We need a carrier that crawls up and down a moored wire in the open sea on its own, taking instruments through the water column. The customers are oceanographic institutes that want a year of profiles from one mooring, with nobody there to help. It must work down to 6,000 m, run at 0.25 m/s in still water, and cover 800 km on one battery, reckoned in still water. We'll make about 20 a year. It's a premium product: losing one costs far more than a better part. In air it must stay under 80 kg. For the deck crates, keep the body under 1.5 m tall and 400 mm wide, and the whole thing under 1.1 m from the foremost sensor to the tail.

The wire is 1/4 inch rope, jacketed to 8 mm, with an eye terminal swaged on each end. The crew must get the carrier on and off a finished wire with hand tools. It must never run off an end. On recovery it may hang on the wire in air, or hang full of water under a level wire.

The instruments are fixed. The current meter has a head with a 16 mm stem and a 62 mm flange; an oil-filled hose that can't be unplugged runs to its electronics, 114 mm across and 224 long. There's a 51 mm CTD with an exposed cell, and a 102 x 89 mm acoustic transponder. The head and the cell must meet undisturbed water whichever way the current runs, and the cell must survive a 200 N knock on deck. We have a general machine shop with saws, lathes, mills, routers, welding and plastics forming, plus an electronics bench. Outside we can get castings, mouldings, forgings, sheet work, springs, coatings and boards.

# The design

## What the depth and the distance ask

Heights count from the shell's lowest point; x runs aft from the wire.

- **Pressure:** about 610 bar at 6,000 m. I size at 600 bar and proof-test the closed housings to 750.
- **Drag:** the plan area is 0.132 m². At 0.25 m/s and a drag coefficient near 1, that gives about 4 N. I allow 9 N in a current, to be tested.
- **Weight in water:** from surface to bottom, 69 litres gain 69 x 0.030 = 2.1 kg of lift from denser water and lose about 1.4 kg to shrinkage. Trimmed for mid-depth, the vehicle is 3.4 N heavy at the top and 3.4 N light at the bottom.
- **Worst pull:** 9 + 3.4 + 1.3 (wheel friction) = 13.7 N.
- **Recovery:** 770 N on the lower stop, or about 1.54 kN with trapped water, shared by two retainers.

## Choices that fix the layout

| Question | Taken | Alternative, and why it loses |
|---|---|---|
| Propulsion | Friction wheel: 4 N x 12 km = 48 kJ a round trip | Buoyancy pump: 14.8 N of swing is 1.43 litres against 60 MPa, 86 kJ |
| Wire's place | 18 mm ahead of the nose, so the body trails like a vane | Through the middle: no vane action, and sensors can end up in the wake |
| Lift | Two 305 mm glass spheres, about 10 kg each | One 305 mm: about 100 N too heavy. One 432 mm: wider than 400 mm |
| Torque into the sea | Magnets through a closed wall | Sealed 10 mm shaft: 60 MPa x 78.5 mm² = 4.7 kN of thrust |
| Cells | Lithium, 5.3 kg for 2.6 kWh | Alkaline: about 20 kg, which takes 71 kg past 80 |

## Holding on to a wet wire

Two guide wheels bear on one side of the wire, at heights 337 and 1,002. The drive wheel presses from the other side at 655. Its arm hangs from a pivot 165 mm above the wheel, and a spring across the nose pulls it in with 36 N, 158 mm below the pivot.

The tyre's V groove includes 70°, so the pinch is 36 x 158/165 / sin 35° = 60 N. At a wet friction of 0.3 the wheel holds 18 N against the 13.7 N needed. The wire touches the groove at a radius of 31.2 mm:

| | N m at the wheel |
|---|---|
| Worst demand, 13.7 N x 0.0312 m | 0.43 |
| Gearmotor, rated / peak | 0.45 / 1.1 |
| Tyre slips | 0.56 |
| Magnet coupling, estimated | 1.2 |

The tyre slips before the coupling does. Stalled, the motor's fast winding would pull harder than the coupling holds, so the controller limits it to 1.5 A, which is the 1.1 N m peak. Two sea-flushed plastic bearings stand 23 mm apart, with the front one inside the wheel hub, 3 mm from the wire's plane. It takes about 30 N.

Swung out 9°, the wheel leaves 10.9 mm between its rim and the guide flanges, so the 8 mm wire enters from the front. Wheel guard and retainers come off for this, and the current-meter bracket hinges open by 92.7°.

## Keeping the sea out

The controller tube is 162 mm outside and 139 inside. By the thick-wall formula it bears √3 x 60 x 81²/(81² − 69.5²) = 394 MPa. The motor can, 83/68 mm, bears 316 MPa. The coupling's cup has a 2 mm wall at 443 MPa, with an estimated 590 at its root.

These need titanium grade 5, with a yield of 830 MPa. The parts list carries grade 2 as the machining class and grade 5 as the grade to order; grade 2 would yield. The joints are static O-rings. In the motor housing both spigot seals have back-up rings.

Inside the tube, chassis 133.5, two plates 6, battery 252 and squeezed pad 8.5 fill the 400 mm between the caps.

## A frame that carries its own weight

HDPE floats slightly, so the frame's plates and columns cost no lift. It has a front plate, two end plates, four ribs and four columns, and two gussets hold the current meter's electronics. Ribs rest on steps in the columns. Each sphere stands on a rubber ring; a conical seat holds the lower one down and an arch the upper.

| Pieces | Material | Process at 20 a year | What it asks |
|---|---|---|---|
| Plates, ribs, arch | HDPE | Routed from plate | Radii for the cutter, edge holes in jigs |
| Retainers, bracket | HDPE | Milled | Access from a few sides |
| Panels, fairings | HDPE, 3 mm | Vacuum-formed | No undercuts, draft on the skirts |
| Guide wheels, drive arm, bearing carrier | Acetal | Turned, routed, milled | Play for shrinkage |
| Pressure housings | Titanium grade 5 | Turned | Radii at stressed corners |
| Wheel shaft, hub, magnet jacket | Titanium grade 2 | Turned | Close fits at bearings, magnet and hub |
| CTD cage | Titanium grade 2 | Turned, bent, welded, painted | Sockets that locate the rods |
| Tyre | Urethane (TPU) | Turned, bonded | Full support on the hub |
| Chassis, battery plates | Aluminium 5052 | Laser-cut; chassis bent | Holes on flat faces |

Injection moulds would not pay at this volume. Bought parts include spheres, instruments, gearmotor, magnets, bearings, springs, connectors and battery.

## Stops at the wire's ends

A split block clamps round the wire. Friction alone is not enough: at 0.7 kN a bolt after cold and creep, 2 x 0.1 x 4 x 700 = 560 N, under the 770 N. So each block seats through a washer on the swaged terminal, at 770 N / 381 mm² = 2.0 MPa.

## Leads and the hose without a plug

Leads of 7 mm leave the lower cap, turn in the lower fairing and rise through 30 mm holes. Ties hold them at the plates, and the motor lead has a slack loop. The hose is laid sideways into open slots in the bracket, port panel and ribs.

## Building and servicing

1. Build the frame upward from the bottom plate, adding each sphere once the rib under it is in.
2. Assemble drive and guides on the front plate, then screw it to the ribs.
3. Fit the CTD, then slide the closed controller housing in from below.
4. Connect the leads; fit skin, upper fairing and spring.
5. Weigh in water, add lead discs, bolt on the lower fairing.
6. At sea, lay in the wire, close guard, retainers and bracket, then bolt the stops on the wire.

For a new battery, the lower fairing comes off and the housing slides out downward.

## Check against the brief

| Target | Verdict |
|---|---|
| 6,000 m | To be tested at 750 bar. The cup's root would reach about 740 MPa against 830: the thinnest margin, and on an estimate, so the root needs a finite-element sum before release |
| 0.25 m/s in still water | Met at mid-depth: 560°/s at 31.2 mm is 0.30 m/s, trimmed down. To be tested near surface and bottom, where 3.4 N more pull raises the torque from 0.17 to 0.27 N m. With the 1.1 N m limit taken for the stall torque, which is higher: 560 x (1.1 − 0.27)/(1.1 − 0.17) = 500°/s, which leaves at least 0.27 m/s at 10.8 V; cold cells give less, so their voltage under load is still to be measured. A winding for 510°/s could fall to just under 0.25 m/s there |
| 800 km in still water | To be tested with cold cells. At nominal capacity and an estimated draw of 0.24 A, 240 Ah / 0.24 A x 0.9 km/h = 900 km, about 890 after sleep |
| A year unattended | To be tested: sleep takes only 0.4 mA x 8,760 h = 3.5 Ah, but wear of tyre, bearings, gears and motor brushes over 800 / 0.9 = 889 h is open, as is crevice corrosion of the 316 screws |
| Under 80 kg | Met: 71 kg |
| 1.5 m, 400 mm, 1.1 m | Met: 1,310 mm, about 340 over screw heads, 960 |
| On and off a finished wire | Met: 10.9 mm gate for 8 mm |
| Never off an end | Stops seat on the terminals; snatch loads to be tested |
| Hanging in air or full of water | To be tested. Retainer screws see 770 / (4 x 36.6) = 5.3 MPa; the lower fairing lands on a small part of the edge round its bolt's recess, where its 3 mm wall must be worked out for 770 N and the bumper plate widened if it yields |
| Undisturbed water | To be tested: current-meter tip 437 mm and CTD cell 134 mm ahead of the wire |
| Fixed instruments | Fit as drawn: seats of 62.4, 51.5 and 102.4 mm for 62, 51 and 102 mm. How hard the HDPE grips them when cold and deep is to be worked out, and the seats opened if that is too hard |
| 200 N on the CTD cage | To be tested. As free cantilevers the four 6 mm rods would see 50 x 125 / 21.2 = 295 MPa against about 275, so they need the welded hub to share the bending. That frame must be calculated with all 200 N on one rod, and the rods thickened if it fails |
| Cost | Not costed |

Torque stays open: it has only 5% in hand at worst, on an assumed 9 N of drag. If the test shows more, the gearmotor must be stronger. At 13.7 N, grip needs a wet friction of 13.7 / 60 = 0.23, to be tested.

I accept these trade-offs. A constant strong current slows the vehicle and can more than halve its range. Each vehicle must be trimmed for its site. It cannot climb in air.

design.py (build123d, millimetres) builds the pieces and their assembly, and ends with product, the parts list, where each made piece names the folder of its shop programs. Its other words: bodies: what moves as one, the first standing still; joins: how the copies of a body hold; joints: a tree, each at 0 in the pose drawn; after: joints that move first; holds_by: the pair that keeps a setting, or hand, or load; stops: copies that meet at the end of a range; couples: gears, screws, belts and cables; springs: their two ends; cables: drawn only; order: each copy with the way it comes from, and how far; show: about six seconds of the product at work; stands: false if it is held, hung or bolted down; mounted: what a wall, door or bench holds; comes_out: pulls right out; yearly: how many are made in a year; spec: the ratings, loads, sizes and flows of such a product; turn: leaves its place by turning; drives: what moves each axis; tools: tool points with their payload; balances: it walks, flies, swims or balances; unit: two parts of one bought reducer or screw. Part 1 of 4:

FILE: design.py
import functools
from dataclasses import dataclass, replace
from math import asin, atan2, ceil, cos, degrees, hypot, pi, radians, sin, sqrt, tan

from build123d import *


# Moored profiler. The mooring wire is the z axis, +x points aft, and heights count from the shell's lowest point.

# ---- Mooring
WIRE_D, ROPE_D, WIRE_L = 8, 6.35, 3480
TERMINAL_L, TERMINAL_D, TERMINAL_NECK_D = 98, 14, 10  # an eye terminal, as swaged, at each end of the wire
EYE_D, EYE_BORE, EYE_T = 34, 17, 12  # for the pin of a 1/2 inch shackle
SWAGE_L, SWAGE_SEAL = 48, 10  # it grips the bare rope, and its mouth is closed on the jacket and keeps the sea out
JACKET_END = TERMINAL_L - SWAGE_SEAL
ROPE_END = JACKET_END - SWAGE_L
KEEL = 1140  # the shell's lowest point above the wire's lower end
BUMPER_W, BUMPER_T, BUMPER_H = 90, 40, 120  # split blocks clamped on the wire
BUMPER_END = TERMINAL_L + 2  # each stop seats on its terminal through a large washer, so the vehicle's weight does not hang on friction
BUMPER_BOLTS, BUMPER_SCREW = (16, (40, 100)), (32, 22)  # bolts each side of the wire, and the screws of the plate
# A stack of disc springs on each bolt, 1.55 a disc when free, is drawn down by 2 to 1.2 kN. Cold, depth and creep take 1 from the blocks and leave 0.7 kN.
BUMPER_DISC, BUMPER_DISCS, BUMPER_DISC_H, BUMPER_BOLT_L = (20, 8.2, 1), 5, 1.15, 110  # the clamp keeps the stop square and on its seat
BUMPER_PLATE_D, BUMPER_PLATE_T = 340, 20  # it reaches under the fairing's stay, so that the vehicle lands squarely

# ---- Shell: a half circle ahead, a half ellipse behind
HEIGHT, LENGTH, WIDTH = 1310, 505, 333
NOSE_X = 18
NOSE_R = WIDTH / 2
TAIL_A = LENGTH - NOSE_R
BEAM_X = NOSE_X + NOSE_R
WALL = 3
FRAME_INSET = WALL + 0.2
LOWER_RIM, SKIN_BOTTOM, UPPER_RIM = 225, 232, 1137
CROWN_Z, CROWN_DRAFT = HEIGHT - NOSE_R, 3
SKIRT_TAPER = 3  # draft of the lower fairing's skirt
SKIRT_BOTTOM = NOSE_R - SKIRT_TAPER
SKIN_FRONT_X = 55.5
TAIL_GAP = 0.5  # the two side panels meet at the tail
SEAM = 0.5  # play at each trimmed edge
VENT_X, VENT_D = 178, 12
DIMPLE_FLOOR_D, DIMPLE_DEPTH, DIMPLE_SLOPE = 36, 16, 35  # recess for the lower fairing's bolt
DRAIN_X, DRAIN_D = 240, 12
HOSE_D, HOSE_Z, HOSE_GAP_X, HOSE_GAP_D = 10, 836, 57, 20  # the gap is open to the panel's front edge
COLUMN_X = (90, 396)  # where the frame columns touch the skin
RIM_SCREW_X = (COLUMN_X[0], 210, 360)
TAIL_SCREW_X = 516
RIM_SCREW_Z = (239, 1129)
COLUMN_SCREW_Z = (598, 797, 964)
CROWN_SCREW_X, CROWN_HOLE = (156, 283, 410), 6.5
SKIRT_PLAY, CROWN_PLAY = 2.5, 2.5  # room for the fairings' shrinkage: all round the lower one, at nose and tail of the upper

PLATE_BACK, PLATE_HALF = 60, 104
REBATE_X, REBATE_HALF = SKIN_FRONT_X - SEAM, 100  # the panels' front edges lie in these
SEAT_X = 30  # floor of the seats for retainers and bracket legs
PLATE_SCREW_Y, PLATE_SCREW_X, GUSSET_SCREW_X = 80, 47, 55
END_T, RIB_T = 32, 16
BOTTOM_Z, TOP_Z = 214, 1121
TOP_CHAMFER, LEAD_IN = 4, 2
PLATE_Z, PLATE_CHAMFER = (LOWER_RIM + SEAM, UPPER_RIM - SEAM), 1  # the front plate's ends
DOWEL_D, DOWEL_L, PLATE_DOWEL_Y, COLUMN_DOWEL_R = 5, 20, 40, 10.5  # they locate the front plate and clock the columns
COLUMN_D, COLUMN_PLAY = 32, 0.6  # extruded rod runs oversize
COLUMN_STEP, NOTCH_R = 1.5, 4  # a column's flat deepens by a step at each rib, which rests on it
COLUMN_L = TOP_Z - BOTTOM_Z - END_T
FLOAT_D, FLOAT_WALL, TAPE_W, TAPE_T = 305, 8.5, 50, 1.5  # butyl and tape seal the level seam of its halves
LOWER_FLOAT, UPPER_FLOAT = (256, 824), (230, 1139)  # x, height: 11 between the glasses, and 8 or more to any part of the drive
FLOAT_SEAT, SEAT_BORE, SEAT_ANGLE = 73, 260, 30  # a rib's face from the float's centre; the conical seat over the lower float
SEAT_MOUTH_R = (FLOAT_D / 2 + 0.03 - FLOAT_SEAT * sin(radians(SEAT_ANGLE))) / cos(radians(SEAT_ANGLE))
CUSHION_BORE, CUSHION_CORD = 262, 8  # each float stands on a rubber ring, squeezed 14%, which takes up 1 mm of its diameter either way
FLOAT_BORE = 310  # in the top plate
ARCH_T, ARCH_FOOT, ARCH_SCREW_R, ARCH_NOSE = 10, 52, 162, 14  # the arch holds the upper float down, and its nose the transponder
RIB_Z = (546, LOWER_FLOAT[1] - FLOAT_SEAT - RIB_T, LOWER_FLOAT[1] + FLOAT_SEAT, UPPER_FLOAT[1] - FLOAT_SEAT - RIB_T)  # undersides
ARM_NOTCH, CUTTER_R = (-28, 90), 7  # port side and depth in x of the way for the drive arm
LEAD_HOLE_D = 30  # a plug passes beside a lead
SIDE_LEAD, TAIL_LEAD = (290, 114), (465, 0)
PORT_LEAD, ACM_LEAD = (SIDE_LEAD[0], -SIDE_LEAD[1]), (SIDE_LEAD[0] - 8, SIDE_LEAD[1] + 7)  # the ACM's lead shares the motor's hole
TIE_REACH, TIE_W, TIE_T = 22, 4.8, 1.5  # a lead is tied wherever it passes a plate
MOTOR_TIE, TAIL_TIE = (SIDE_LEAD, 0), (TAIL_LEAD, 90)  # the lead's place, and the bearing of the tie's screw from it
BOTTOM_TIES, RIB_TIES = [MOTOR_TIE, (ACM_LEAD, 180), (PORT_LEAD, 0), TAIL_TIE], ([MOTOR_TIE, TAIL_TIE], [TAIL_TIE], [TAIL_TIE], [])
HOSE_WAY, HOSE_NOTCH = (150, -128), 14  # open to the rim, for the hose has no plug
AIR_WAYS = [(396, -72), (396, 72)]  # air leaves through the top plate
GUSSET_Y, GUSSET_TOP, GUSSET_END, GUSSET_HEEL = 92, 522, 259, 282
GUSSET_FOOT_X, GUSSET_SCREW_Z = (135, 230), 400
STRAP_T, STRAP_FOOT, STRAP_BOLTS, STRAP_HALF = 12, 14, 76, 86  # straps over the ACM housing
POST_D, POST_L = 24, 38  # the lower fairing's four guide posts
STAY_D = 32  # the post that takes its bolt
WEIGHT_X, WEIGHT_D, WEIGHT_BOLT_L = 115, 80, 100  # lead discs on a bolt under the bottom plate, with room for a stack of 58
WEIGHT_T, WEIGHTS, FINE_T, FINE_WEIGHTS = 5, 4, 1, 3  # 254 and 51 g in water; so many trim it to neutral at mid-depth, 3000 m and 1.042 kg/L
WEIGHT_STACK = WEIGHTS * WEIGHT_T + FINE_WEIGHTS * FINE_T
HEAD_SLOT = (30, 16.4, 7)  # keeps the heads of both bolts from turning
STAY_Z = DIMPLE_DEPTH + WALL + 0.1
STAY_L = BOTTOM_Z - STAY_Z

# ---- Retainers and guide wheels
RETAINER_Z, RETAINER_Y = (264, 1068), 9
RETAINER_W, RETAINER_H, RETAINER_FRONT, RETAINER_R, RETAINER_EDGE = 104, 51, -46, 24, 10
OPENING_W, OPENING_FRONT, OPENING_R = 50, -19, 17  # 17.6 cm2 clear
RETAINER_LEG = (RETAINER_W - OPENING_W) / 2
RETAINER_SCREWS = [(s * (OPENING_W + RETAINER_LEG) / 2, t * 12) for s in (-1, 1) for t in (-1, 1)]
RETAINER_HEAD_X = -39
GUIDE_Z = (337, 1002)
GUIDE_D, GUIDE_W, GUIDE_WAIST, GUIDE_GROOVE_R, GUIDE_EDGE = 76, 51, 42, 20, 2.5
GUIDE_Y = -(GUIDE_WAIST + WIRE_D) / 2
BALL_D, BALLS, BALL_PITCH_R, BALL_ROW, BALL_PLAY = 6, 16, 17, 18.5, 0.05
RACE = BALL_D / 2 + BALL_PLAY
GUIDE_CAP_D, GUIDE_FOOT_D, GUIDE_RECESS_D, GUIDE_SEAT_X = 46, 66, 80, 33
GUIDE_SPLIT, GUIDE_PILOT_D, GUIDE_PILOT_L = -13, 15, 14  # the cap meets the axle here
GUIDE_SPIGOT_D, GUIDE_SPIGOT_L = 20, 4  # locates the axle in the front plate
GUIDE_DOWEL_D, GUIDE_DOWEL_L, CAP_DOWEL_R, FOOT_DOWEL_R = 3, 12, 10.75, 18  # neither cap nor axle can turn on the bolt
DISC_SPRING, DISC_SPRINGS, DISC_SPRING_H = (16, 8.2, 0.6), 3, 0.75  # 1.05 high when free: they follow the 0.4 that cold and depth take from the plastics

# ---- Acoustic current meter
ACM_Z = 848
BRACKET_W, BRACKET_H, BRACKET_FRONT, BRIDGE_T, BRACKET_EDGE, BRACKET_R = 89, 89, -82, 26, 8, 12
LEG_T, BRACKET_SCREW_X, TONGUE_H, HINGE_PLAY = 21, -42, 45, 0.5  # the port screw is the hinge, the starboard screw its lock
# The lock screw's head seats on a self-locking steel insert, so no plastic lies in its grip. Its tip bolts the leg's tongue, and backed off it stays in the insert.
LOCK_L, LOCK_RECESS, LOCK_HOLE_D, INSERT_D, INSERT_L = 30, 6.5, 6.2, 10, 14
LOCK_SEAT = LOCK_RECESS - BRACKET_H / 2
LOCK_IN = LOCK_SEAT + LOCK_L + TONGUE_H / 2  # how far the tip stands in the tongue
HINGE_R = LEG_T / 2 + HINGE_PLAY
LEG_JOINT_X = BRACKET_SCREW_X + HINGE_R
BRACKET_OPEN = 90 + 2 * degrees(atan2(HINGE_PLAY, LEG_T + HINGE_PLAY))  # where the bridge's side meets the port leg's shoulder
HOSE_SLOT_W, HOSE_SLOT_Y = 11, 16  # the hose is laid into the bridge from below
LEG_Y, LEG_SCREW_Z = (BRACKET_W - LEG_T) / 2, 26
STING_FLANGE_D, STING_FLANGE_T, STING_PCD = 62, 5, 45
STING_SEAT = BRACKET_FRONT + STING_FLANGE_T  # the flange lies flush in the bridge
OUTLET_X, OUTLET_REACH, OUTLET_LEAN = -48, 14, 20  # the hose leaves the stem's tail by an elbow, down and to port: clear of the wire, and slack with the bracket open
OUTLET_TURN = OUTLET_LEAN + 45  # the head goes in with its elbow along the bridge's slot, and is then turned square
STEM_D, FINGER_D, HUB_X, FINGER_L, FINGER_ANGLE, TIP_X = 16, 11.5, -204, 180, 45, -437
KNOT_D, STING_WELD = 20, 2  # the welded knot where the fingers meet, and the blends there and at the flange
PROBE_L, PROBE_D, COLLAR_L, COLLAR_D, COLLAR_TAPER = 84, 13, 24, 22, 7
CONE_L, CONE_D, CONE_NECK_D = 42, 38, 20
SLEEVE_X, SLEEVE_L, SLEEVE_D = -155, 24, 20
ACM_HOUSING, ACM_HOUSING_D, ACM_HOUSING_L = (196, 395), 114, 224
TIE_ANGLE, TIE_Z = 20, 772  # the tie on the hose, degrees round the nose

# ---- CTD and transponder
CTD_D, CTD_Y, CTD_Z, CTD_END = 51, -54, 516, 211
CELL_X, CELL_D, CELL_BORE, CELL_H, CELL_NECK, STALK_D = -134, 52, 25, 36, 12, 12
PORT_X, PORT_D, PORT_L, PORT_ANGLE = -38, 25, 68, 25
DISC_X, DISC_D, DISC_T, DISC_SCREW_R = -70, 104, 16, 21
DISC_SEAM_W, DISC_SEAM_DEPTH = 1.5, 0.8  # a groove runs round the middle of its rim
DISC_WALL = 3  # its back is hollow
CTD_FACE = DISC_X + DISC_WALL
CAGE_R, CAGE_ROD, CAGE_BEND, CAGE_X = 45, 6, 22, -192  # it bears a knock of 200 N
CAGE_ANGLES = (32, 148, 212, 328)
CAGE_HUB_D, CAGE_HUB_T, CAGE_HUB_SEAT = 20, 10, 3
CLAMP_BOLTS, CLAMP_R, CLAMP_EAR = 33, 40, 54  # the collar that clamps the CTD under the lowest rib
CLAMP_LIP_D, CLAMP_LIP_T = 41, 3  # the CTD's end stops on this lip
CLAMP_X = CTD_END + CLAMP_LIP_T - RIB_T / 2
PINGER_X, PINGER_Z, PINGER_D, PINGER_H = 450, 1089, 102, 89
PINGER_SEAT_D, PINGER_SEAT_BORE, PINGER_SEAT_SUNK, PINGER_VENT_D = 90, 70, 3, 6  # the ring that it stands on
PINGER_SEAT_Z = RIB_Z[3] + RIB_T - PINGER_SEAT_SUNK

# ---- Drive; sizes along its axis are values of x. At 600 bar the can bears 320 MPa and the barrier's cup 590 at its root, in titanium grade 5 (see HOUSINGS)
ROOT_R, ROOT_FILLET, GROOVE_FLANK = 28, 2, 55  # the wire wedges in a V of 70 degrees, 1.5 clear of the root, of which the urethane's give takes 0.4
DRIVE_Y, DRIVE_Z = ROOT_R + ROOT_FILLET + (WIRE_D / 2 - ROOT_FILLET) / cos(radians(GROOVE_FLANK)), 655
WHEEL_D, TYRE_D, TYRE_HALF, CHEEK_T = 70, 69, 13, 3
HUB_D, HUB_BORE, HUB_FLOOR, HUB_NOSE, HUB_NOSE_D, HUB_SCREW_R = 46, 32, -7, -17, 20, 19.5
SHAFT_D, SHAFT_SQUARE, SHOULDER_D = 10, 8, 13
BEARING_D, BEARING_W, BEARING_X = 22, 6, (-6, 17)  # size 6900
BEARING_SEAT, END_FLOAT = BEARING_D - 0.06, 0.2  # shoulders locate the rings; the press only keeps them from creeping
SNOUT_D, CARRIER_FRONT, CARRIER_BACK, CARRIER_SCREW_R = 30, 17, 24, 24
YOKE_R, YOKE_ANGLE, YOKE_SCREW_ANGLE = (38, 51), 46, 25
GUARD_X, GUARD_T, GUARD_LOBE, GUARD_LOBE_R, GUARD_EDGE, GUARD_HOLE = -32, 10, (-60, 16), 40, 3, 10
CAN_D, CAN_BORE, CAN_FRONT, CAN_BACK, CAN_SCREW_R = 83, 68, 29, 145, 37.5
CAN_COLLAR_D, CAN_COLLAR_T, CLOCK_ANGLE, CLOCK_DEPTH = 86, 3, -55, 1.5  # the collar stops on the arm, and a set screw in a dimple clocks the can
SPIGOT_END, CUP_BORE, CUP_D, CUP_FLOOR, CUP_END = 42, 28, 32, 68, 74  # the coupling's barrier
CUP_ROOT_R, CUP_CORNER_R = 3, 2.5
MAGNET_X, MAGNET_L, WET_MAGNET_D, JACKET_D, DRY_MAGNET = 44.5, 20, 25, 27, (34, 43)
JACKET_X = MAGNET_X - 8  # its weld lies well clear of the magnet
JACKET_BORE, JACKET_PRESS = WET_MAGNET_D + 0.1, 0.04  # the thin jacket is backed all over: by a tight seat beside its weld, and by epoxy round the magnet
ROTOR_D, ROTOR_FLOOR, ROTOR_BACK, ROTOR_HUB_D, ROTOR_END = 48, 76, 79, 18, 86.5
PILLAR_R, PILLAR_L, MOUNT_D, MOUNT_T = 28, 45, 66, 5
MOUNT_X = SPIGOT_END + PILLAR_L
GEAR_X = MOUNT_X + MOUNT_T
GEAR_D, GEAR_L, GEAR_BOSS_D, GEAR_PCD, GEAR_SHAFT_D, GEAR_SHAFT_L, GEAR_RATIO = 32, 36, 20, 26, 6, 15, 46
MOTOR_D, MOTOR_L = 26, 45
SOCKET_W, SOCKET_H, SOCKET_L, SOCKET_BACK, SOCKET_WALL = 7.4, 5.8, 7, 12, 0.8  # a keyed two-pole socket on the motor's flank
DOME_SPIGOT, DOME_SCREW_X, DOME_BORE, DOME_FLOOR, DOME_BOSS_D, DOME_END = 126.5, 140, 44, 178, 26, 196
CORD, GROOVE_W, GROOVE_DEPTH = 2.5, 3.4, 2  # O-ring gland, 20% squeeze
CAN_SEAL_X = (33.5, 132.5)
BACKUP_T, DRY_SIDES = 1.4, (1, -1)  # a back-up ring on the dry side of each O-ring keeps it out of the spigot's gap
SCARF_ANGLE, SCARF_W = 30, 0.2  # the ring is sprung on at this cut, which the pressure shuts
CAN_GROOVE_W = GROOVE_W + BACKUP_T
CAN_GROOVE_X = [x + s * BACKUP_T / 2 for x, s in zip(CAN_SEAL_X, DRY_SIDES)]
BACKUP_X = [x + s * CAN_GROOVE_W / 2 for x, s in zip(CAN_SEAL_X, DRY_SIDES)]
CAN_RELIEF, CAN_RAMP = 69.5, (135.3, 137.8)  # the dome's O-ring passes the screw holes untouched
# Cold and depth shrink the front plate more than the drive's arm, so the slot's floor and the keeper have room to rise under the can.
SLOT_Y, SLOT_Z, SLOT_R = -1, 657.5, 48.5  # open to starboard, for the drive to swing clear of the wire

# ---- Drive hinge and spring
PIVOT_Z, TILT_DROP, SWING, TILT = 820, 24, 9, 1.1  # swung aside, the wheel leaves a gate of 10.9 for the wire
ARM_X, ARM_T, ARM_RING_R, ARM_HEAD, ARM_RAIL, ARM_EAR, SLIT = 64, 16, 55, 18, 11, 68, 4
EAR = 15  # half the height of a clamp's ears
ARM_L = PIVOT_Z - DRIVE_Z
ARM_NECK, ARM_FLAT = TILT_DROP + 4, 47.5  # the head's centre under the swing pin; a flat on the ring clears the skin
ARM_FLANK = radians(SWING) + atan2(DRIVE_Y, ARM_L - ARM_NECK) + asin((ARM_RING_R - ARM_HEAD) / hypot(DRIVE_Y, ARM_L - ARM_NECK))
SWING_STOP_Y = ARM_NECK * sin(radians(SWING)) + ARM_HEAD / cos(ARM_FLANK) + (PIVOT_Z - RIB_Z[1] - ARM_NECK * cos(radians(SWING))) * tan(ARM_FLANK)  # the arm's flank meets the drive rib
KNUCKLE_W, KNUCKLE_END, SWING_PIN_D, TILT_PIN_D = 16, 9, 8, 6
BLOCK_W, BLOCK_H, BLOCK_T, BLOCK_GAP, BLOCK_BOLTS = 60, 24, 30, (28, 21), 21.5
SWING_PIN_L, SWING_PIN_END = 45, PLATE_BACK + BLOCK_T - 2  # shut in between two blind holes
KEEPER_Y, KEEPER_Z, KEEPER_W, KEEPER_H, KEEPER_LIP, KEEPER_T, KEEPER_BOLTS = 42, 585, 64, 22, 14, 32, 20
SPRING_Z, SPRING_R, SPRING_D, SPRING_WIRE, COILS = 662, NOSE_R + 12, 19, 1.6, 22
SPRING_FROM, SPRING_TO = 14, 42  # its coils, degrees round the nose
SPRING_FREE = COILS * SPRING_WIRE  # close-wound; stretched by 52 it pulls 36 N, and 50 N with the drive swung aside (620 MPa in the coils, 1200 in the loops)
PEG_Y, HOOK_X, PEG_D, PEG_GROOVE, PEG_RIM = -26, 11, 6, 2.2, 1  # swung aside, the peg's screw passes behind the wire
LINK_L, LINK_W, LINK_T, LINK_EYE = 24, 10, 1.5, 4
LINK_STEP = 8  # on the link's second hole the spring pulls 4.5 N more
TAB_ANGLES, TAB_Z, TAB_H, TAB_T = (39.5, 67), 670, 42, 2

# ---- Controller housing and what it holds. At 600 bar the tube bears 395 MPa, the caps 400 and the rim of the middle port 580, in titanium grade 5 (see HOUSINGS)
TUBE_X, TUBE_Z, TUBE_L, TUBE_D, TUBE_BORE = 346, BOTTOM_Z, 428, 162, 140
TUBE_INSIDE, SEAL_SEAT = 139, 16  # bored right through, and finished wider at the seals' seats
TUBE_STOCK_BORE, CAN_STOCK_BORE = 132, 62  # pierced tube cleans up, though its wall be out by a tenth
FLANGE_D, FLANGE_L, TUBE_COLLAR_D, TUBE_COLLAR_T, TUBE_BOLT_R, TUBE_WASHER_R = 172, 17, 186, 10, 81, 101.5
TUBE_WAY, TUBE_RAMP = FLANGE_D + 1, 14  # the closed housing slides in from below, over ramps of 20 degrees
LID_T, LID_CHAMFER = 17, 5
BASE_D, BASE_T, BASE_FACE_D, BASE_CONE = 178, 26, 144, 10
CAP_SPIGOT, CAP_BOLT_SEAT, FACE_SEAL_R = 14, 9, 73.75
BORE_CORD, BORE_GROOVE_W, BORE_GROOVE_DEPTH = 3.5, 4.8, 2.8  # O-ring gland, 20% squeeze
PORTS = [(46 * cos(radians(a)), 46 * sin(radians(a))) for a in (90, -90, 45, 0, -45)]  # motor, CTD, ACM, transponder, operator
BULKHEAD_D, BULKHEAD_PITCH, BULKHEAD_THREAD, BULKHEAD_NOSE, BULKHEAD_L = 11.11, 1.27, 12, 11, 22  # 7/16-20 UNF
BULKHEAD_HEX, NUT_THREAD_D, NUT_PITCH, PLUG_SEAT = 6, 15.88, 1.41, 13  # 5/8-18 UNF, for the locking sleeve
PLUG_D, PLUG_NECK_D, PLUG_SHOULDER, NUT_D, NUT_LIP = 15.4, 12, 25, 22, 3  # the sleeve's lip draws the plug's shoulder home
PLUG_L, DUMMY_L, ELBOW_X, ELBOW_L, LEAD_D = 44, 36, 36, 36, 7
CHASSIS_Z = TUBE_Z + CAP_SPIGOT
CHASSIS_X, CHASSIS_W, CHASSIS_H, CHASSIS_T, CHASSIS_FOOT, CHASSIS_TOP = -18, 96, 133.5, 3, -46, 34
FOOT_SCREWS = [(-38, y) for y in (-32, 0, 32)]
DECK_SCREWS = [(x, y) for x in (0, 25) for y in (-34, 34)]
DECK_D, DECK_ROD_R, DECK_LEAD = TUBE_INSIDE - 2, 62, (58, 40)  # depth closes the bore by 0.5
DECK_ROD_L, DECK_ROD_IN = 406, 8  # three rods tie the battery to the lower cap
PAD_D, PAD_T = 50, 10  # squeezed 15% by the upper cap, it steadies the battery
CELL_DD, CELL_RINGS, CARD_T = (33, 124.5), ((19.2, 3, 0), (50.5, 9, 20)), 1  # double-D cells of lithium thionyl chloride, at their longest: radius, count and first angle of each ring
PACK_H = 2 * CELL_DD[1] + 3 * CARD_T
DECK_Z = CHASSIS_Z + CHASSIS_H
BOARD_W, BOARD_H, CARD_H, BOARD_T, BOARD_EDGE, BOARD_Z = 96, 120, 58, 1.6, 5, 7
BOARD_HOLES = [(s * (BOARD_W / 2 - BOARD_EDGE), v) for v in (BOARD_H - BOARD_EDGE, BOARD_H - CARD_H + BOARD_EDGE, BOARD_EDGE) for s in (-1, 1)]
STANDOFF, STACK = 8, 18
CARD_PEGS, CARD_PEG_PITCH = (-24, 91), 24.2  # the pegs of an SD card socket
BOARD_X = [CHASSIS_X + STANDOFF + k * (STACK + BOARD_T) for k in range(3)]

PITCH = {3: 0.5, 4: 0.7, 5: 0.8, 6: 1, 8: 1.25, 10: 1.5, BULKHEAD_D: BULKHEAD_PITCH, NUT_THREAD_D: NUT_PITCH}
CLEAR = {3: 3.4, 4: 4.5, 5: 5.5, 6: 6.6, 8: 9, 10: 11}
CORE = {3: 2.5, 4: 3.3, 5: 4.2, 6: 5, 8: 6.8, 10: 8.5, BULKHEAD_D: 9.9}
HEAD = {3: 5.5, 4: 7, 5: 8.5, 6: 10, 8: 13, 10: 16}
X, Y, Z = Vector(1, 0, 0), Vector(0, 1, 0), Vector(0, 0, 1)
STANDING = (Align.CENTER, Align.CENTER, Align.MIN)
SIDES = (-1, 1)


# ================================================================ Shared features
@dataclass
class Bore:
    """A drilled hole: its mouth, its direction, and what is done to it."""

    at: Vector
    along: Vector
    d: float
    depth: float
    through: bool = False
    tap: float = 0
    thread: float = 0
    sink: float = 0
    recess: tuple = ()
    reamed: bool = False


def plain(at, along, d, depth, through=True, reamed=False):
    return Bore(Vector(at), Vector(along), d, depth, through, reamed=reamed)


def clear(at, along, m, depth, sunk=False, recess=0):
    """A clearance hole for a screw of size m, countersunk or counterbored if asked."""
    return Bore(Vector(at), Vector(along), CLEAR[m], depth, True, sink=2.3 * m * sunk, recess=(HEAD[m] + 1, recess) if recess else ())


def tapped(at, along, m, thread, through=False):
    return Bore(Vector(at), Vector(along), CORE[m], thread if through else thread + 2.5 * PITCH[m], through, m, thread)


def dowel_hole(at, along, d=DOWEL_D, length=DOWEL_L):
    """Takes one half of a dowel."""
    return plain(at, along, d + 0.1, length / 2 + 0.3, False)


def drill(holes):
    """Cuts the holes in the part that is being built."""
    for h in holes:
        with Locations(Plane(h.at, z_dir=h.along)):
            if h.tap:
                rod(h.tap, -0.5, h.thread + 0.5 * h.through, Mode.SUBTRACT)
            if not (h.tap and h.through):
                rod(h.d, -0.5, h.depth + 0.5 * h.through, Mode.SUBTRACT)
            if h.sink:
                Cone(h.sink / 2, h.d / 2, (h.sink - h.d) / 2, align=STANDING, mode=Mode.SUBTRACT)
            if h.recess:
                rod(h.recess[0], -0.5, h.recess[1], Mode.SUBTRACT)


def rod(d, z0, z1, mode=Mode.ADD):
    """A cylinder along z, from z0 to z1."""
    with Locations((0, 0, min(z0, z1))):
        Cylinder(d / 2, abs(z1 - z0), align=STANDING, mode=mode)


def slab(xs, ys, zs, mode=Mode.ADD):
    with Locations((min(xs), min(ys), min(zs))):
        Box(abs(xs[1] - xs[0]), abs(ys[1] - ys[0]), abs(zs[1] - zs[0]), align=Align.MIN, mode=mode)


def half_section(*corners):
    """The section of a round piece about z: corners (diameter, z), with a third figure for a chamfer (+) or a radius (-)."""
    with BuildSketch(Plane.XZ) as section:
        with BuildLine():
            Polyline([(c[0] / 2, c[1]) for c in corners], close=True)
        make_face()
        for d, z, edge in (c for c in corners if len(c) > 2):
            corner = section.vertices().sort_by_distance((d / 2, z))[0]
            chamfer(corner, edge) if edge > 0 else fillet(corner, -edge)
    return section.sketch


def gland(d, z, width=GROOVE_W, depth=GROOVE_DEPTH):
    """The corners of an O-ring groove in a spigot of diameter d, in rising z."""
    return [(d, z - width / 2), (d - 2 * depth, z - width / 2), (d - 2 * depth, z + width / 2), (d, z + width / 2)]


def polar(r, angle, z=0):
    return Vector(r * cos(radians(angle)), r * sin(radians(angle)), z)


def circle_of(r, count, z=0, first=0):
    return [polar(r, first + 360 * k / count, z) for k in range(count)]


def half_plan(inset):
    """The shell's outline on the +y side, set in by inset."""
    with BuildSketch() as half:
        with BuildLine():
            EllipticalCenterArc((BEAM_X, 0), TAIL_A - inset, NOSE_R - inset, start_angle=0, arc_size=90)
            CenterArc((BEAM_X, 0), NOSE_R - inset, 90, 90)
            Line((NOSE_X + inset, 0), (NOSE_X + LENGTH - inset, 0))
        make_face()
    return half.sketch


def plan(inset, z=0):
    with BuildSketch(Plane.XY.offset(z)) as whole:
        add(half_plan(inset))
        mirror(about=Plane.XZ)
    return whole.sketch


def station(x, side, inset=0, z=0):
    """The point that lies inset under the shell's surface at x, and the outward normal there."""
    a = NOSE_R if x < BEAM_X else TAIL_A
    u = (x - BEAM_X) / a
    normal = Vector(u / a, side * sqrt(1 - u * u) / NOSE_R, 0).normalized()
    return Vector(x, side * NOSE_R * sqrt(1 - u * u), z) - normal * inset, normal


def inward(x, side, inset, z):
    point, normal = station(x, side, inset, z)
    return point, -normal


def round_nose(angle, r, z):
    """A point at radius r from the nose's centre, so many degrees round toward -y."""
    return Vector(BEAM_X, 0, z) + polar(r, 180 + angle)


COLUMNS = [station(x, s, FRAME_INSET + COLUMN_D / 2) for x in COLUMN_X for s in SIDES]
PLATE_SCREW_Z = [(LOWER_RIM + BOTTOM_Z + END_T) / 2, *(z + RIB_T / 2 for z in RIB_Z), (TOP_Z + UPPER_RIM) / 2]
TAIL_RIBS = (0, 2)  # the ribs that take the panels' tail screws
ANCHOR, ANCHOR_OUT = station(COLUMN_X[0], -1, z=SPRING_Z)
ANCHOR_AHEAD = Z.cross(-ANCHOR_OUT)


# ================================================================ Shell
def crown_holes():
    return [plain(*inward(x, s, -0.25, 0), CROWN_HOLE, WALL + 0.3) for s in SIDES for x in CROWN_SCREW_X]


def vent_hole():
    return plain((VENT_X, 0, NOSE_R), -Z, VENT_D, WALL + 1)


def upper_fairing_form(inset, beyond=0):
    """beyond lengthens the skirt, which flares for its draft."""
    skirt = CROWN_Z - UPPER_RIM - SEAM + beyond
    with BuildPart() as form:
        revolve(half_plan(inset), Axis.X, 180)
        loft([plan(inset), plan(inset - skirt * tan(radians(CROWN_DRAFT)), -skirt)], ruled=True)
    return form.part


def make_upper_fairing():
    with BuildPart() as fairing:
        add(upper_fairing_form(0))
        add(upper_fairing_form(WALL, 1), mode=Mode.SUBTRACT)
        drill([vent_hole(), *crown_holes()])
    return fairing.part


def lower_fairing_holes():
    return [clear((BEAM_X, 0, SKIRT_BOTTOM - DIMPLE_DEPTH), -Z, 10, WALL), plain((DRAIN_X, 0, SKIRT_BOTTOM - 1), -Z, DRAIN_D, 6)]


def lower_fairing_form(inset, beyond=0):
    """Dome upward, as it is formed; beyond lengthens the skirt."""
    skirt = LOWER_RIM - SEAM - SKIRT_BOTTOM
    floor = SKIRT_BOTTOM - DIMPLE_DEPTH - inset
    floor_r = DIMPLE_FLOOR_D / 2 + inset * tan(radians(45 - DIMPLE_SLOPE / 2))
    with BuildPart() as form:
        revolve(half_plan(inset + SKIRT_TAPER), Axis.X, 180)
        loft([plan(inset + SKIRT_TAPER), plan(inset - SKIRT_TAPER * beyond / skirt, -skirt - beyond)], ruled=True)
        with Locations((BEAM_X, 0, floor)):
            Cone(floor_r, floor_r + 25 * tan(radians(DIMPLE_SLOPE)), 25, align=STANDING, rotation=(0, 0, 45), mode=Mode.SUBTRACT)
    return form.part


def make_lower_fairing():
    with BuildPart() as fairing:
        add(lower_fairing_form(0))
        add(lower_fairing_form(WALL, 1), mode=Mode.SUBTRACT)
        drill(lower_fairing_holes())
    return fairing.part


def skin_screws(side):
    """The clearance holes for a side panel's screws."""
    rims = [(x, z) for z in RIM_SCREW_Z for x in (*RIM_SCREW_X, TAIL_SCREW_X)]
    spots = rims + [(COLUMN_X[0], z) for z in COLUMN_SCREW_Z] + [(TAIL_SCREW_X, RIB_Z[k] + RIB_T / 2) for k in TAIL_RIBS]
    return [clear(*inward(x, side, 0, z - SKIN_BOTTOM), 5, WALL) for x, z in spots]


def skin_holes(side):
    anchor = clear(*inward(COLUMN_X[0], side, 0, SPRING_Z - SKIN_BOTTOM), 5, WALL)
    hose = plain(*inward(HOSE_GAP_X, side, 0, HOSE_Z - SKIN_BOTTOM), HOSE_GAP_D, WALL + 0.5)
    return skin_screws(side) + ([anchor, hose] if side < 0 else [])


def side_panel(side):
    with BuildPart() as panel:
        with BuildSketch(Plane.XY.offset(SEAM)):
            add(plan(0))
            add(plan(WALL), mode=Mode.SUBTRACT)
            with Locations((SKIN_FRONT_X + LENGTH / 2, side * (TAIL_GAP + WIDTH) / 2)):
                Rectangle(LENGTH, WIDTH, mode=Mode.INTERSECT)
        extrude(amount=UPPER_RIM - SKIN_BOTTOM - SEAM, dir=Z)
        drill(skin_holes(side))
    return panel.part


def make_port_panel():
    return side_panel(-1)


def make_starboard_panel():
    return side_panel(1)


# ================================================================ Frame
# The front plate and all that stands on it are drawn with x across, y up and z aft.
def plate_screw_holes():
    ribs = [clear((s * PLATE_SCREW_Y, z, NOSE_X), Z, 6, PLATE_BACK - NOSE_X, recess=PLATE_SCREW_X - NOSE_X) for z in PLATE_SCREW_Z for s in SIDES]
    return ribs + [clear((s * GUSSET_Y, GUSSET_SCREW_Z, NOSE_X), Z, 6, PLATE_BACK - NOSE_X, recess=GUSSET_SCREW_X - NOSE_X) for s in SIDES]


def leg_screw_holes():
    return [clear((s * LEG_Y, ACM_Z + t * LEG_SCREW_Z, PLATE_BACK), -Z, 6, PLATE_BACK - SEAT_X, recess=7) for s in SIDES for t in SIDES]


def axle_screw_holes():
    return [clear((GUIDE_Y, z, PLATE_BACK), -Z, 8, PLATE_BACK - GUIDE_SEAT_X) for z in GUIDE_Z]


def plate_back_holes():
    return [
        *leg_screw_holes(),
        *axle_screw_holes(),
        *(dowel_hole((s * PLATE_DOWEL_Y, RIB_Z[0] + RIB_T / 2, PLATE_BACK), -Z) for s in SIDES),
        *(tapped((RETAINER_Y + y, z + dz, PLATE_BACK), -Z, 8, PLATE_BACK - SEAT_X, True) for z in RETAINER_Z for y, dz in RETAINER_SCREWS),
        *(tapped((s * BLOCK_BOLTS, PIVOT_Z, PLATE_BACK), -Z, 6, 21) for s in SIDES),
        *(tapped((KEEPER_Y + s * KEEPER_BOLTS, KEEPER_Z, PLATE_BACK), -Z, 6, 16) for s in SIDES),
        plain((0, PIVOT_Z, PLATE_BACK), -Z, SWING_PIN_D + 0.1, PLATE_BACK - SWING_PIN_END + SWING_PIN_L + 0.5, False),
    ]


def tie_hole():
    spot, way = round_nose(TIE_ANGLE, NOSE_R, TIE_Z + 13), polar(1, TIE_ANGLE)
    return tapped((spot.Y, spot.Z, spot.X), (way.Y, 0, way.X), 4, 12)


def foot_dowel_holes():
    return [dowel_hole((GUIDE_Y + FOOT_DOWEL_R, z, GUIDE_SEAT_X), Z, GUIDE_DOWEL_D, GUIDE_DOWEL_L) for z in GUIDE_Z]


def plate_seats():
    with BuildSketch(Plane.XY.offset(SEAT_X)) as seats:
        with Locations([(RETAINER_Y + s * (OPENING_W + RETAINER_LEG) / 2, z) for z in RETAINER_Z for s in SIDES]):
            RectangleRounded(RETAINER_LEG + 0.4, RETAINER_H + 0.4, RETAINER_EDGE)
        with Locations([(s * LEG_Y, ACM_Z) for s in SIDES]):
            RectangleRounded(LEG_T + 0.4, BRACKET_H + 0.4, BRACKET_EDGE)
    return seats.sketch


def plate_recesses(d=GUIDE_RECESS_D, floor=GUIDE_SEAT_X):
    with BuildSketch(Plane.XY.offset(floor)) as recesses:
        with Locations([(GUIDE_Y, z) for z in GUIDE_Z]):
            Circle(d / 2)
    return recesses.sketch


def spigot_seats():
    return plate_recesses(GUIDE_SPIGOT_D + 0.1, GUIDE_SEAT_X + GUIDE_SPIGOT_L + 0.5)


def plate_windows():
    with BuildSketch(Plane.XY.offset(PLATE_BACK)) as windows:
        SlotCenterPoint((PLATE_HALF, SLOT_Z), (SLOT_Y, SLOT_Z), 2 * SLOT_R)
        with Locations((CTD_Y, CTD_Z)):
            Circle(CTD_D / 2 + 0.25)
    return windows.sketch


def make_front_plate():
    with BuildPart() as plate:
        with BuildSketch(Plane.XZ.offset(-PLATE_Z[1])):
            with Locations((0, BEAM_X)):
                Circle(NOSE_R)
            Rectangle(2 * PLATE_HALF, 2 * PLATE_BACK, mode=Mode.INTERSECT)
        extrude(amount=PLATE_Z[1] - PLATE_Z[0])
        chamfer(plate.edges().filter_by(Axis.X).group_by(Axis.Z)[-1], PLATE_CHAMFER)
        for s in SIDES:
            slab((s * REBATE_HALF, s * WIDTH), (LOWER_RIM, UPPER_RIM), (REBATE_X, PLATE_BACK), Mode.SUBTRACT)
        for outline in (plate_seats(), plate_recesses(), spigot_seats(), plate_windows()):
            extrude(outline, PLATE_BACK, dir=-Z, mode=Mode.SUBTRACT)
        drill([*plate_screw_holes(), *plate_back_holes(), *foot_dowel_holes(), tie_hole()])
    return plate.part


def front_edge_holes(z):
    return [tapped((PLATE_BACK, s * PLATE_SCREW_Y, z), X, 6, 24) for s in SIDES]


def rim_hole(x, side, z, thread=12, through=False):
    return tapped(*inward(x, side, FRAME_INSET, z), 5, thread, through)


def rim_holes(z, beside_float=False):
    """For the panels' screws; the first of each side opens into the column's bolt hole, the second into the float's bore."""
    column = [rim_hole(RIM_SCREW_X[0], s, z, COLUMN_D / 2 - 3, True) for s in SIDES]
    beam = [rim_hole(RIM_SCREW_X[1], s, z, through=beside_float) for s in SIDES]
    return column + beam + [rim_hole(x, s, z) for x in (RIM_SCREW_X[2], TAIL_SCREW_X) for s in SIDES]

def column_bolt_holes():
    return [clear(centre + Z * END_T, -Z, 8, END_T) for centre, _ in COLUMNS]


def lead_tie_holes(ties, z):
    return [tapped(Vector(way) + polar(TIE_REACH, bearing, z), -Z, 4, 12) for way, bearing in ties]


def bottom_plate_holes():
    return [
        *column_bolt_holes(),
        *lead_tie_holes(BOTTOM_TIES, END_T),
        *(clear((x, s * GUSSET_Y, END_T), -Z, 6, END_T) for s in SIDES for x in GUSSET_FOOT_X),
        *(dowel_hole(centre - normal * COLUMN_DOWEL_R + Z * END_T, -Z) for centre, normal in COLUMNS),
        *(clear((x, 0, END_T), -Z, 10, END_T) for x in (WEIGHT_X, BEAM_X)),
        *(tapped(X * TUBE_X + p, -Z, 8, END_T, True) for p in circle_of(TUBE_WASHER_R, 4, END_T, 45)),
    ]


def bottom_plate_edge_holes():
    return front_edge_holes(PLATE_SCREW_Z[0] - BOTTOM_Z) + rim_holes(RIM_SCREW_Z[0] - BOTTOM_Z)


def head_slots():
    with BuildSketch(Plane.XY.offset(END_T)) as slots:
        with Locations((WEIGHT_X, 0), (BEAM_X, 0)):
            RectangleRounded(*HEAD_SLOT[:2], 4)
    return slots.sketch


def lead_in(d, z, size=LEAD_IN):
    """Chamfers the mouth of a bore that rises from z."""
    with Locations((0, 0, z)):
        Cone(d / 2 + size, d / 2, size, align=STANDING, mode=Mode.SUBTRACT)


def make_bottom_plate():
    rim, skin = LOWER_RIM - BOTTOM_Z, SKIN_BOTTOM - BOTTOM_Z
    with BuildPart() as plate:
        extrude(plan(WALL + SKIRT_PLAY), rim, dir=Z)  # the lower fairing slides over this
        chamfer(plate.edges().group_by(Axis.Z)[0], LEAD_IN)
        extrude(plan(0, rim), skin - rim, dir=Z)  # the white band between fairing and skin
        extrude(plan(FRAME_INSET, skin), END_T - skin, dir=Z)
        slab((0, PLATE_BACK), (-WIDTH, WIDTH), (rim, END_T), Mode.SUBTRACT)
        with Locations((TUBE_X, 0)):
            rod(TUBE_WAY, 0, END_T, Mode.SUBTRACT)
            rod(TUBE_COLLAR_D + 1, 0, TUBE_COLLAR_T, Mode.SUBTRACT)
            lead_in(TUBE_WAY, TUBE_COLLAR_T)
        with Locations(SIDE_LEAD, PORT_LEAD, TAIL_LEAD):
            rod(LEAD_HOLE_D, 0, END_T, Mode.SUBTRACT)
        extrude(head_slots(), HEAD_SLOT[2], dir=-Z, mode=Mode.SUBTRACT)
        drill(bottom_plate_holes() + bottom_plate_edge_holes())
    return plate.part


def pinger_screw_hole():
    tail = NOSE_X + LENGTH - FRAME_INSET
    return tapped((tail, 0, END_T / 2), -X, 8, tail - PINGER_X - PINGER_D / 2, True)


def top_plate_edge_holes():
    z = CROWN_Z - TOP_Z
    crown = [rim_hole(x, s, z, *((15, True) if x == CROWN_SCREW_X[1] else ())) for s in SIDES for x in CROWN_SCREW_X]
    return [*front_edge_holes(PLATE_SCREW_Z[-1] - TOP_Z), *rim_holes(RIM_SCREW_Z[1] - TOP_Z, True), *crown, pinger_screw_hole()]


def top_plate_holes():
    return column_bolt_holes() + [tapped((UPPER_FLOAT[0] + s * ARCH_SCREW_R, 0, END_T), -Z, 6, 20) for s in SIDES]


def crown_seat():
    """The outline under the upper fairing: its screws' seats at the sides, and play at nose and tail."""
    with BuildSketch() as seat:
        add(Pos(CROWN_PLAY, 0) * plan(FRAME_INSET))
        add(Pos(-CROWN_PLAY, 0) * plan(FRAME_INSET), mode=Mode.INTERSECT)
    return seat.sketch


def make_top_plate():
    rim = UPPER_RIM - TOP_Z
    with BuildPart() as plate:
        extrude(crown_seat(), END_T - TOP_CHAMFER, dir=Z)
        extrude(plate.faces().sort_by(Axis.Z)[-1], TOP_CHAMFER, taper=45)
        extrude(plan(FRAME_INSET), rim, dir=Z)
        slab((0, PLATE_BACK), (-WIDTH, WIDTH), (0, rim), Mode.SUBTRACT)
        with Locations((UPPER_FLOAT[0], 0)):
            rod(FLOAT_BORE, 0, END_T, Mode.SUBTRACT)
        with Locations((PINGER_X, 0)):
            rod(PINGER_D + 0.4, 0, END_T, Mode.SUBTRACT)
        with Locations(AIR_WAYS):
            rod(LEAD_HOLE_D, 0, END_T, Mode.SUBTRACT)
        drill(top_plate_holes() + top_plate_edge_holes())
    return plate.part


# The arch is drawn about the upper float's centre, with x aft and y up.
ARCH_BASE = TOP_Z + END_T - UPPER_FLOAT[1]


def arch_holes():
    return [clear((s * ARCH_SCREW_R, ARCH_BASE + ARCH_FOOT, RIB_T / 2), -Y, 6, ARCH_FOOT) for s in SIDES]


def make_float_arch():
    r, half, top = FLOAT_D / 2 + 0.1, PINGER_X - UPPER_FLOAT[0] - PINGER_D / 2 - 0.5, ARCH_BASE + ARCH_FOOT
    nose = PINGER_Z + PINGER_H - UPPER_FLOAT[1] + 0.2
    with BuildPart() as arch:
        with BuildSketch() as outline:
            Circle(r + ARCH_T)
            Rectangle(2 * half, 2 * top)
            fillet(outline.vertices().filter_by(lambda v: abs(v.Y - top) < 0.01 and abs(v.X) < half - 1), NOTCH_R)
            with Locations((half, nose)):
                Rectangle(ARCH_NOSE, top - nose, align=Align.MIN)
                Circle(NOTCH_R - 0.5, mode=Mode.SUBTRACT)  # the cutter's run-out
            Circle(r, mode=Mode.SUBTRACT)
            RectangleRounded(FLOAT_BORE, 2 * TAPE_W, NOTCH_R, mode=Mode.SUBTRACT)  # clear of the tape
            with Locations((0, ARCH_BASE)):
                Rectangle(2 * FLOAT_D, FLOAT_D, align=(Align.CENTER, Align.MIN), mode=Mode.INTERSECT)
        extrude(amount=RIB_T)
        drill(arch_holes())
    return arch.part


def pinger_vent():
    return plain((PINGER_SEAT_D / 2, 0, PINGER_Z - PINGER_SEAT_Z - PINGER_VENT_D), -X, PINGER_VENT_D, (PINGER_SEAT_D - PINGER_SEAT_BORE) / 2 + 0.5)


def make_transponder_seat():
    high = PINGER_Z - PINGER_SEAT_Z
    with BuildPart() as seat:
        revolve(half_section((PINGER_SEAT_BORE, 0), (PINGER_SEAT_D, 0, 0.5), (PINGER_SEAT_D, high), (PINGER_SEAT_BORE, high)), Axis.Z)
        drill([pinger_vent()])
    return seat.part


def flat_of(k):
    """From a column's axis to its flat at rib k, counted from below."""
    return COLUMN_D / 2 - (k + 1) * COLUMN_STEP


def rib_holes(k):
    """The holes in the edge of rib k, and those of its ties."""
    z, step = RIB_T / 2, (k + 1) * COLUMN_STEP
    seats = [tapped(centre - normal * flat_of(k) + Z * z, -normal, 5, *((20 + step, True) if k == 0 and centre.X > TUBE_X else (15 + step,))) for centre, normal in COLUMNS]
    dowels = [dowel_hole((PLATE_BACK, s * PLATE_DOWEL_Y, z), X) for s in SIDES if k == 0]
    return front_edge_holes(z) + seats + dowels + [rim_hole(TAIL_SCREW_X, s, z) for s in SIDES if k in TAIL_RIBS] + lead_tie_holes(RIB_TIES[k], RIB_T)


def rib_outline(k, *ways, hose=False):
    with BuildSketch() as outline:
        add(plan(FRAME_INSET))
        Rectangle(2 * PLATE_BACK, 2 * WIDTH, mode=Mode.SUBTRACT)
        with Locations([Plane(centre - normal * flat_of(k), x_dir=normal, z_dir=Z) for centre, normal in COLUMNS]):
            RectangleRounded(2 * COLUMN_D, COLUMN_D + COLUMN_PLAY, NOTCH_R, align=(Align.MIN, Align.CENTER), mode=Mode.SUBTRACT)
        with Locations(TAIL_LEAD, *ways):
            Circle(LEAD_HOLE_D / 2, mode=Mode.SUBTRACT)
        if hose:
            SlotCenterPoint((HOSE_WAY[0], -NOSE_R), HOSE_WAY, HOSE_NOTCH, mode=Mode.SUBTRACT)
    return outline.sketch


def cushion_seat(x):
    with Locations((x, 0)):
        rod(CUSHION_BORE, 0, RIB_T, Mode.SUBTRACT)
        rod(CUSHION_BORE + 2 * CUSHION_CORD, RIB_T - CUSHION_CORD, RIB_T, Mode.SUBTRACT)


def collar_screw_holes():
    return [clear((CLAMP_X, CTD_Y + s * CLAMP_BOLTS, RIB_T), -Z, 6, RIB_T) for s in SIDES]


def make_housing_rib():
    with BuildPart() as rib:
        extrude(rib_outline(0, SIDE_LEAD, hose=True), RIB_T, dir=Z)
        with Locations((TUBE_X, 0)):
            rod(TUBE_WAY, 0, RIB_T, Mode.SUBTRACT)
            lead_in(TUBE_WAY, 0)
        drill(rib_holes(0) + collar_screw_holes())
    return rib.part


def make_drive_rib():
    (y0, depth), y1 = ARM_NOTCH, SWING_STOP_Y
    with BuildPart() as rib:
        extrude(rib_outline(1, hose=True), RIB_T, dir=Z)
        with BuildSketch():
            with Locations((depth / 2, (y0 + y1) / 2)):
                RectangleRounded(depth, y1 - y0, CUTTER_R)
        extrude(amount=RIB_T, mode=Mode.SUBTRACT)
        cushion_seat(LOWER_FLOAT[0])
        drill(rib_holes(1))
    return rib.part


def make_middle_rib():
    with BuildPart() as rib:
        extrude(rib_outline(2), RIB_T, dir=Z)
        with Locations((LOWER_FLOAT[0], 0)):
            rod(SEAT_BORE, 0, RIB_T, Mode.SUBTRACT)
            Cone(SEAT_MOUTH_R, SEAT_BORE / 2, (SEAT_MOUTH_R - SEAT_BORE / 2) / tan(radians(SEAT_ANGLE)), align=STANDING, mode=Mode.SUBTRACT)
        drill(rib_holes(2))
    return rib.part


def make_upper_rib():
    with BuildPart() as rib:
        extrude(rib_outline(3), RIB_T, dir=Z)
        cushion_seat(UPPER_FLOAT[0])
        with Locations((PINGER_X, 0)):
            rod(PINGER_SEAT_D + 0.3, RIB_T - PINGER_SEAT_SUNK, RIB_T, Mode.SUBTRACT)
        drill(rib_holes(3))
    return rib.part


SHOULDER_Z = [z - BOTTOM_Z - END_T for z in RIB_Z]


def column_rib_holes():
    return [clear((COLUMN_D / 2, 0, z + RIB_T / 2), -X, 5, COLUMN_D / 2 + flat_of(k), sunk=True) for k, z in enumerate(SHOULDER_Z)]


def column_holes(front):
    """+x faces the skin."""
    skin = [tapped((COLUMN_D / 2, 0, z - BOTTOM_Z - END_T), -X, 5, 18) for z in (*COLUMN_SCREW_Z, SPRING_Z) if front]
    return [tapped((0, 0, 0), Z, 8, 24), tapped((0, 0, COLUMN_L), -Z, 8, 24), dowel_hole((-COLUMN_DOWEL_R, 0, 0), Z), *column_rib_holes(), *skin]


def column(front):
    with BuildPart() as bar:
        rod(COLUMN_D, 0, COLUMN_L)
        for k, z in enumerate(SHOULDER_Z):
            slab((-COLUMN_D, -flat_of(k)), (-COLUMN_D, COLUMN_D), (z, COLUMN_L), Mode.SUBTRACT)
        drill(column_holes(front))
    return bar.part


def make_front_column():
    return column(True)


def make_rear_column():
    return column(False)


# The gusset is drawn with x aft and y up, its strap with x down the slope and y square out from it.
SLOPE = Vector(GUSSET_END - PLATE_BACK, GUSSET_HEEL - GUSSET_TOP).normalized()
SLOPE_OUT = Z.cross(SLOPE)
STRAP_RISE = (Vector(ACM_HOUSING) - Vector(PLATE_BACK, GUSSET_TOP)).dot(SLOPE_OUT)  # the housing's axis above the slope
STRAP_SEAT = Vector(ACM_HOUSING) - SLOPE_OUT * STRAP_RISE


def gusset_holes():
    middle = Z * RIB_T / 2
    return [
        *(tapped(Vector(x, BOTTOM_Z + END_T) + middle, Y, 6, 20) for x in GUSSET_FOOT_X),
        tapped(Vector(PLATE_BACK, GUSSET_SCREW_Z) + middle, X, 6, 27),
        *(tapped(STRAP_SEAT + SLOPE * s * STRAP_BOLTS + middle, -SLOPE_OUT, 6, 23) for s in SIDES),
    ]


def make_gusset():
    foot = BOTTOM_Z + END_T
    with BuildPart() as gusset:
        with BuildSketch():
            Polygon((PLATE_BACK, foot), (GUSSET_END, foot), (GUSSET_END, GUSSET_HEEL), (PLATE_BACK, GUSSET_TOP), align=None)
            with Locations(ACM_HOUSING):
                Circle(ACM_HOUSING_D / 2, mode=Mode.SUBTRACT)
        extrude(amount=RIB_T)
        drill(gusset_holes())
    return gusset.part


def strap_holes():
    return [clear((s * STRAP_BOLTS, STRAP_FOOT, RIB_T / 2), -Y, 6, STRAP_FOOT) for s in SIDES]


def make_strap():
    r = ACM_HOUSING_D / 2
    with BuildPart() as strap:
        with BuildSketch() as outline:
            with Locations((0, STRAP_RISE)):
                Circle(r + STRAP_T)
            Rectangle(2 * STRAP_HALF, 2 * STRAP_FOOT)
            with Locations((0, STRAP_RISE - r)):
                SlotCenterToCenter(2 * r, 2 * r, rotation=90, mode=Mode.SUBTRACT)
            with Locations((0, 1)):  # the screws draw it down across this gap
                Rectangle(4 * r, 4 * r, align=(Align.CENTER, Align.MIN), mode=Mode.INTERSECT)
            fillet(outline.vertices().filter_by(lambda v: abs(v.Y - STRAP_FOOT) < 0.01 and abs(v.X) < STRAP_BOLTS), 3)
        extrude(amount=RIB_T)
        drill(strap_holes())
    return strap.part


def pinch_holes(middle, along):
    """For the screw across a clamp's slit."""
    return [clear(middle - along * EAR, along, 5, EAR - SLIT / 2), tapped(middle + along * EAR, -along, 5, EAR - SLIT / 2, True)]


def collar_holes():
    top = [tapped((s * CLAMP_BOLTS, RIB_Z[0] - CTD_Z, RIB_T / 2), -Y, 6, 21) for s in SIDES]
    return top + pinch_holes(Vector(0, 7 - CLAMP_EAR, RIB_T / 2), X)


def make_ctd_collar():
    with BuildPart() as collar:
        with BuildSketch() as outline:
            Circle(CLAMP_R)
            Rectangle(2 * CLAMP_R, 2 * CLAMP_R, align=(Align.CENTER, Align.MAX), mode=Mode.INTERSECT)
            Rectangle(2 * CLAMP_R, RIB_Z[0] - CTD_Z, align=(Align.CENTER, Align.MIN))
            Rectangle(2 * EAR, CLAMP_EAR, align=(Align.CENTER, Align.MAX))
            fillet(outline.vertices().filter_by(lambda v: abs(abs(v.X) - EAR) < 0.01 and v.Y > 1 - CLAMP_EAR), 3)
            Circle(CLAMP_LIP_D / 2, mode=Mode.SUBTRACT)
            Rectangle(SLIT, CLAMP_EAR, align=(Align.CENTER, Align.MAX), mode=Mode.SUBTRACT)
        extrude(amount=RIB_T)
        rod(CTD_D, 0, RIB_T - CLAMP_LIP_T, Mode.SUBTRACT)
        lead_in(CTD_D, 0, 1)
        drill(collar_holes())
    return collar.part


def make_guide_post():
    with BuildPart() as post:
        revolve(half_section((CLEAR[8], 0), (POST_D, 0, 4), (POST_D, POST_L), (CLEAR[8], POST_L)), Axis.Z)
    return post.part


def stay_holes():
    return [tapped((0, 0, 0), Z, 10, 28), tapped((0, 0, STAY_L), -Z, 10, 28)]


def make_stay():
    with BuildPart() as stay:
        revolve(half_section((0, 0), (STAY_D, 0, 1), (STAY_D, STAY_L, 1), (0, STAY_L)), Axis.Z)
        drill(stay_holes())
    return stay.part


# ================================================================ Retainers, guide wheels, ACM bracket
def u_outline(front, back, width, inner_front, inner_width, radius, inner_radius):
    """A U that opens toward +x."""
    with BuildSketch() as outline:
        with Locations((front, 0)):
            RectangleRounded(2 * width, width, radius, align=(Align.MIN, Align.CENTER))
        with Locations((inner_front, 0)):
            RectangleRounded(2 * width, inner_width, inner_radius, align=(Align.MIN, Align.CENTER), mode=Mode.SUBTRACT)
        with Locations((back, 0)):
            Rectangle(3 * width, 2 * width, align=(Align.MIN, Align.CENTER), mode=Mode.SUBTRACT)
    return outline.sketch


def long_edges(part, back):
    """The edges of top and bottom, but for those across the ends at x = back."""
    levels = part.edges().group_by(Axis.Z)
    return (levels[0] + levels[-1]).filter_by(lambda e: e.center().X < back - 0.01)


def retainer_holes():
    return [clear((RETAINER_FRONT, y, z), X, 8, SEAT_X - RETAINER_FRONT, recess=RETAINER_HEAD_X - RETAINER_FRONT) for y, z in RETAINER_SCREWS]


def retainer_outline(back=SEAT_X):
    return u_outline(RETAINER_FRONT, back, RETAINER_W, OPENING_FRONT, OPENING_W, RETAINER_R, OPENING_R)


def make_retainer():
    with BuildPart() as retainer:
        extrude(retainer_outline(), RETAINER_H / 2, both=True)
        fillet(long_edges(retainer, SEAT_X), RETAINER_EDGE)
        drill(retainer_holes())
    return retainer.part


def make_guide_wheel():
    end, bore, race, mouth = GUIDE_W / 2, 2 * (BALL_PITCH_R - RACE) + 0.5, 2 * (BALL_PITCH_R + RACE), GUIDE_CAP_D + 1
    step, floor = BALL_ROW + RACE - 0.5, BALL_ROW - RACE
    half = [(bore, floor), (race, floor, -BALL_D / 2), (race, step), (mouth, step), (mouth, end), (GUIDE_D, end, -GUIDE_EDGE)]
    with BuildPart() as wheel:
        revolve(half_section(*half, *((c[0], -c[1], *c[2:]) for c in half[::-1])), Axis.Z)
        Torus(GUIDE_WAIST / 2 + GUIDE_GROOVE_R, GUIDE_GROOVE_R, mode=Mode.SUBTRACT)
    return wheel.part


def axle_dowel_holes():
    return [dowel_hole(at, way, GUIDE_DOWEL_D, GUIDE_DOWEL_L) for at, way in (((CAP_DOWEL_R, 0, GUIDE_SPLIT), Z), ((FOOT_DOWEL_R, 0, GUIDE_SEAT_X), -Z))]


def make_guide_axle():
    stem, race, foot, floor = 2 * (BALL_PITCH_R - RACE), BALL_ROW + RACE, GUIDE_W / 2 + 1, GUIDE_SPLIT + GUIDE_PILOT_L + 1
    end = GUIDE_SEAT_X + GUIDE_SPIGOT_L
    with BuildPart() as axle:
        revolve(half_section(
            (GUIDE_PILOT_D, GUIDE_SPLIT, 0.5), (stem, GUIDE_SPLIT, 0.5), (stem, race, -BALL_D / 2), (GUIDE_CAP_D, race), (GUIDE_CAP_D, foot), (GUIDE_FOOT_D, foot, 0.5),
            (GUIDE_FOOT_D, GUIDE_SEAT_X), (GUIDE_SPIGOT_D, GUIDE_SEAT_X), (GUIDE_SPIGOT_D, end, 0.5), (8.2, end), (8.2, floor), (GUIDE_PILOT_D, floor)), Axis.Z)
        drill(axle_dowel_holes())
    return axle.part


def guide_cap_hole():
    return tapped((0, 0, GUIDE_SPLIT + GUIDE_PILOT_L), -Z, 8, 19)


def cap_dowel_hole():
    return dowel_hole((CAP_DOWEL_R, 0, GUIDE_SPLIT), -Z, GUIDE_DOWEL_D, GUIDE_DOWEL_L)
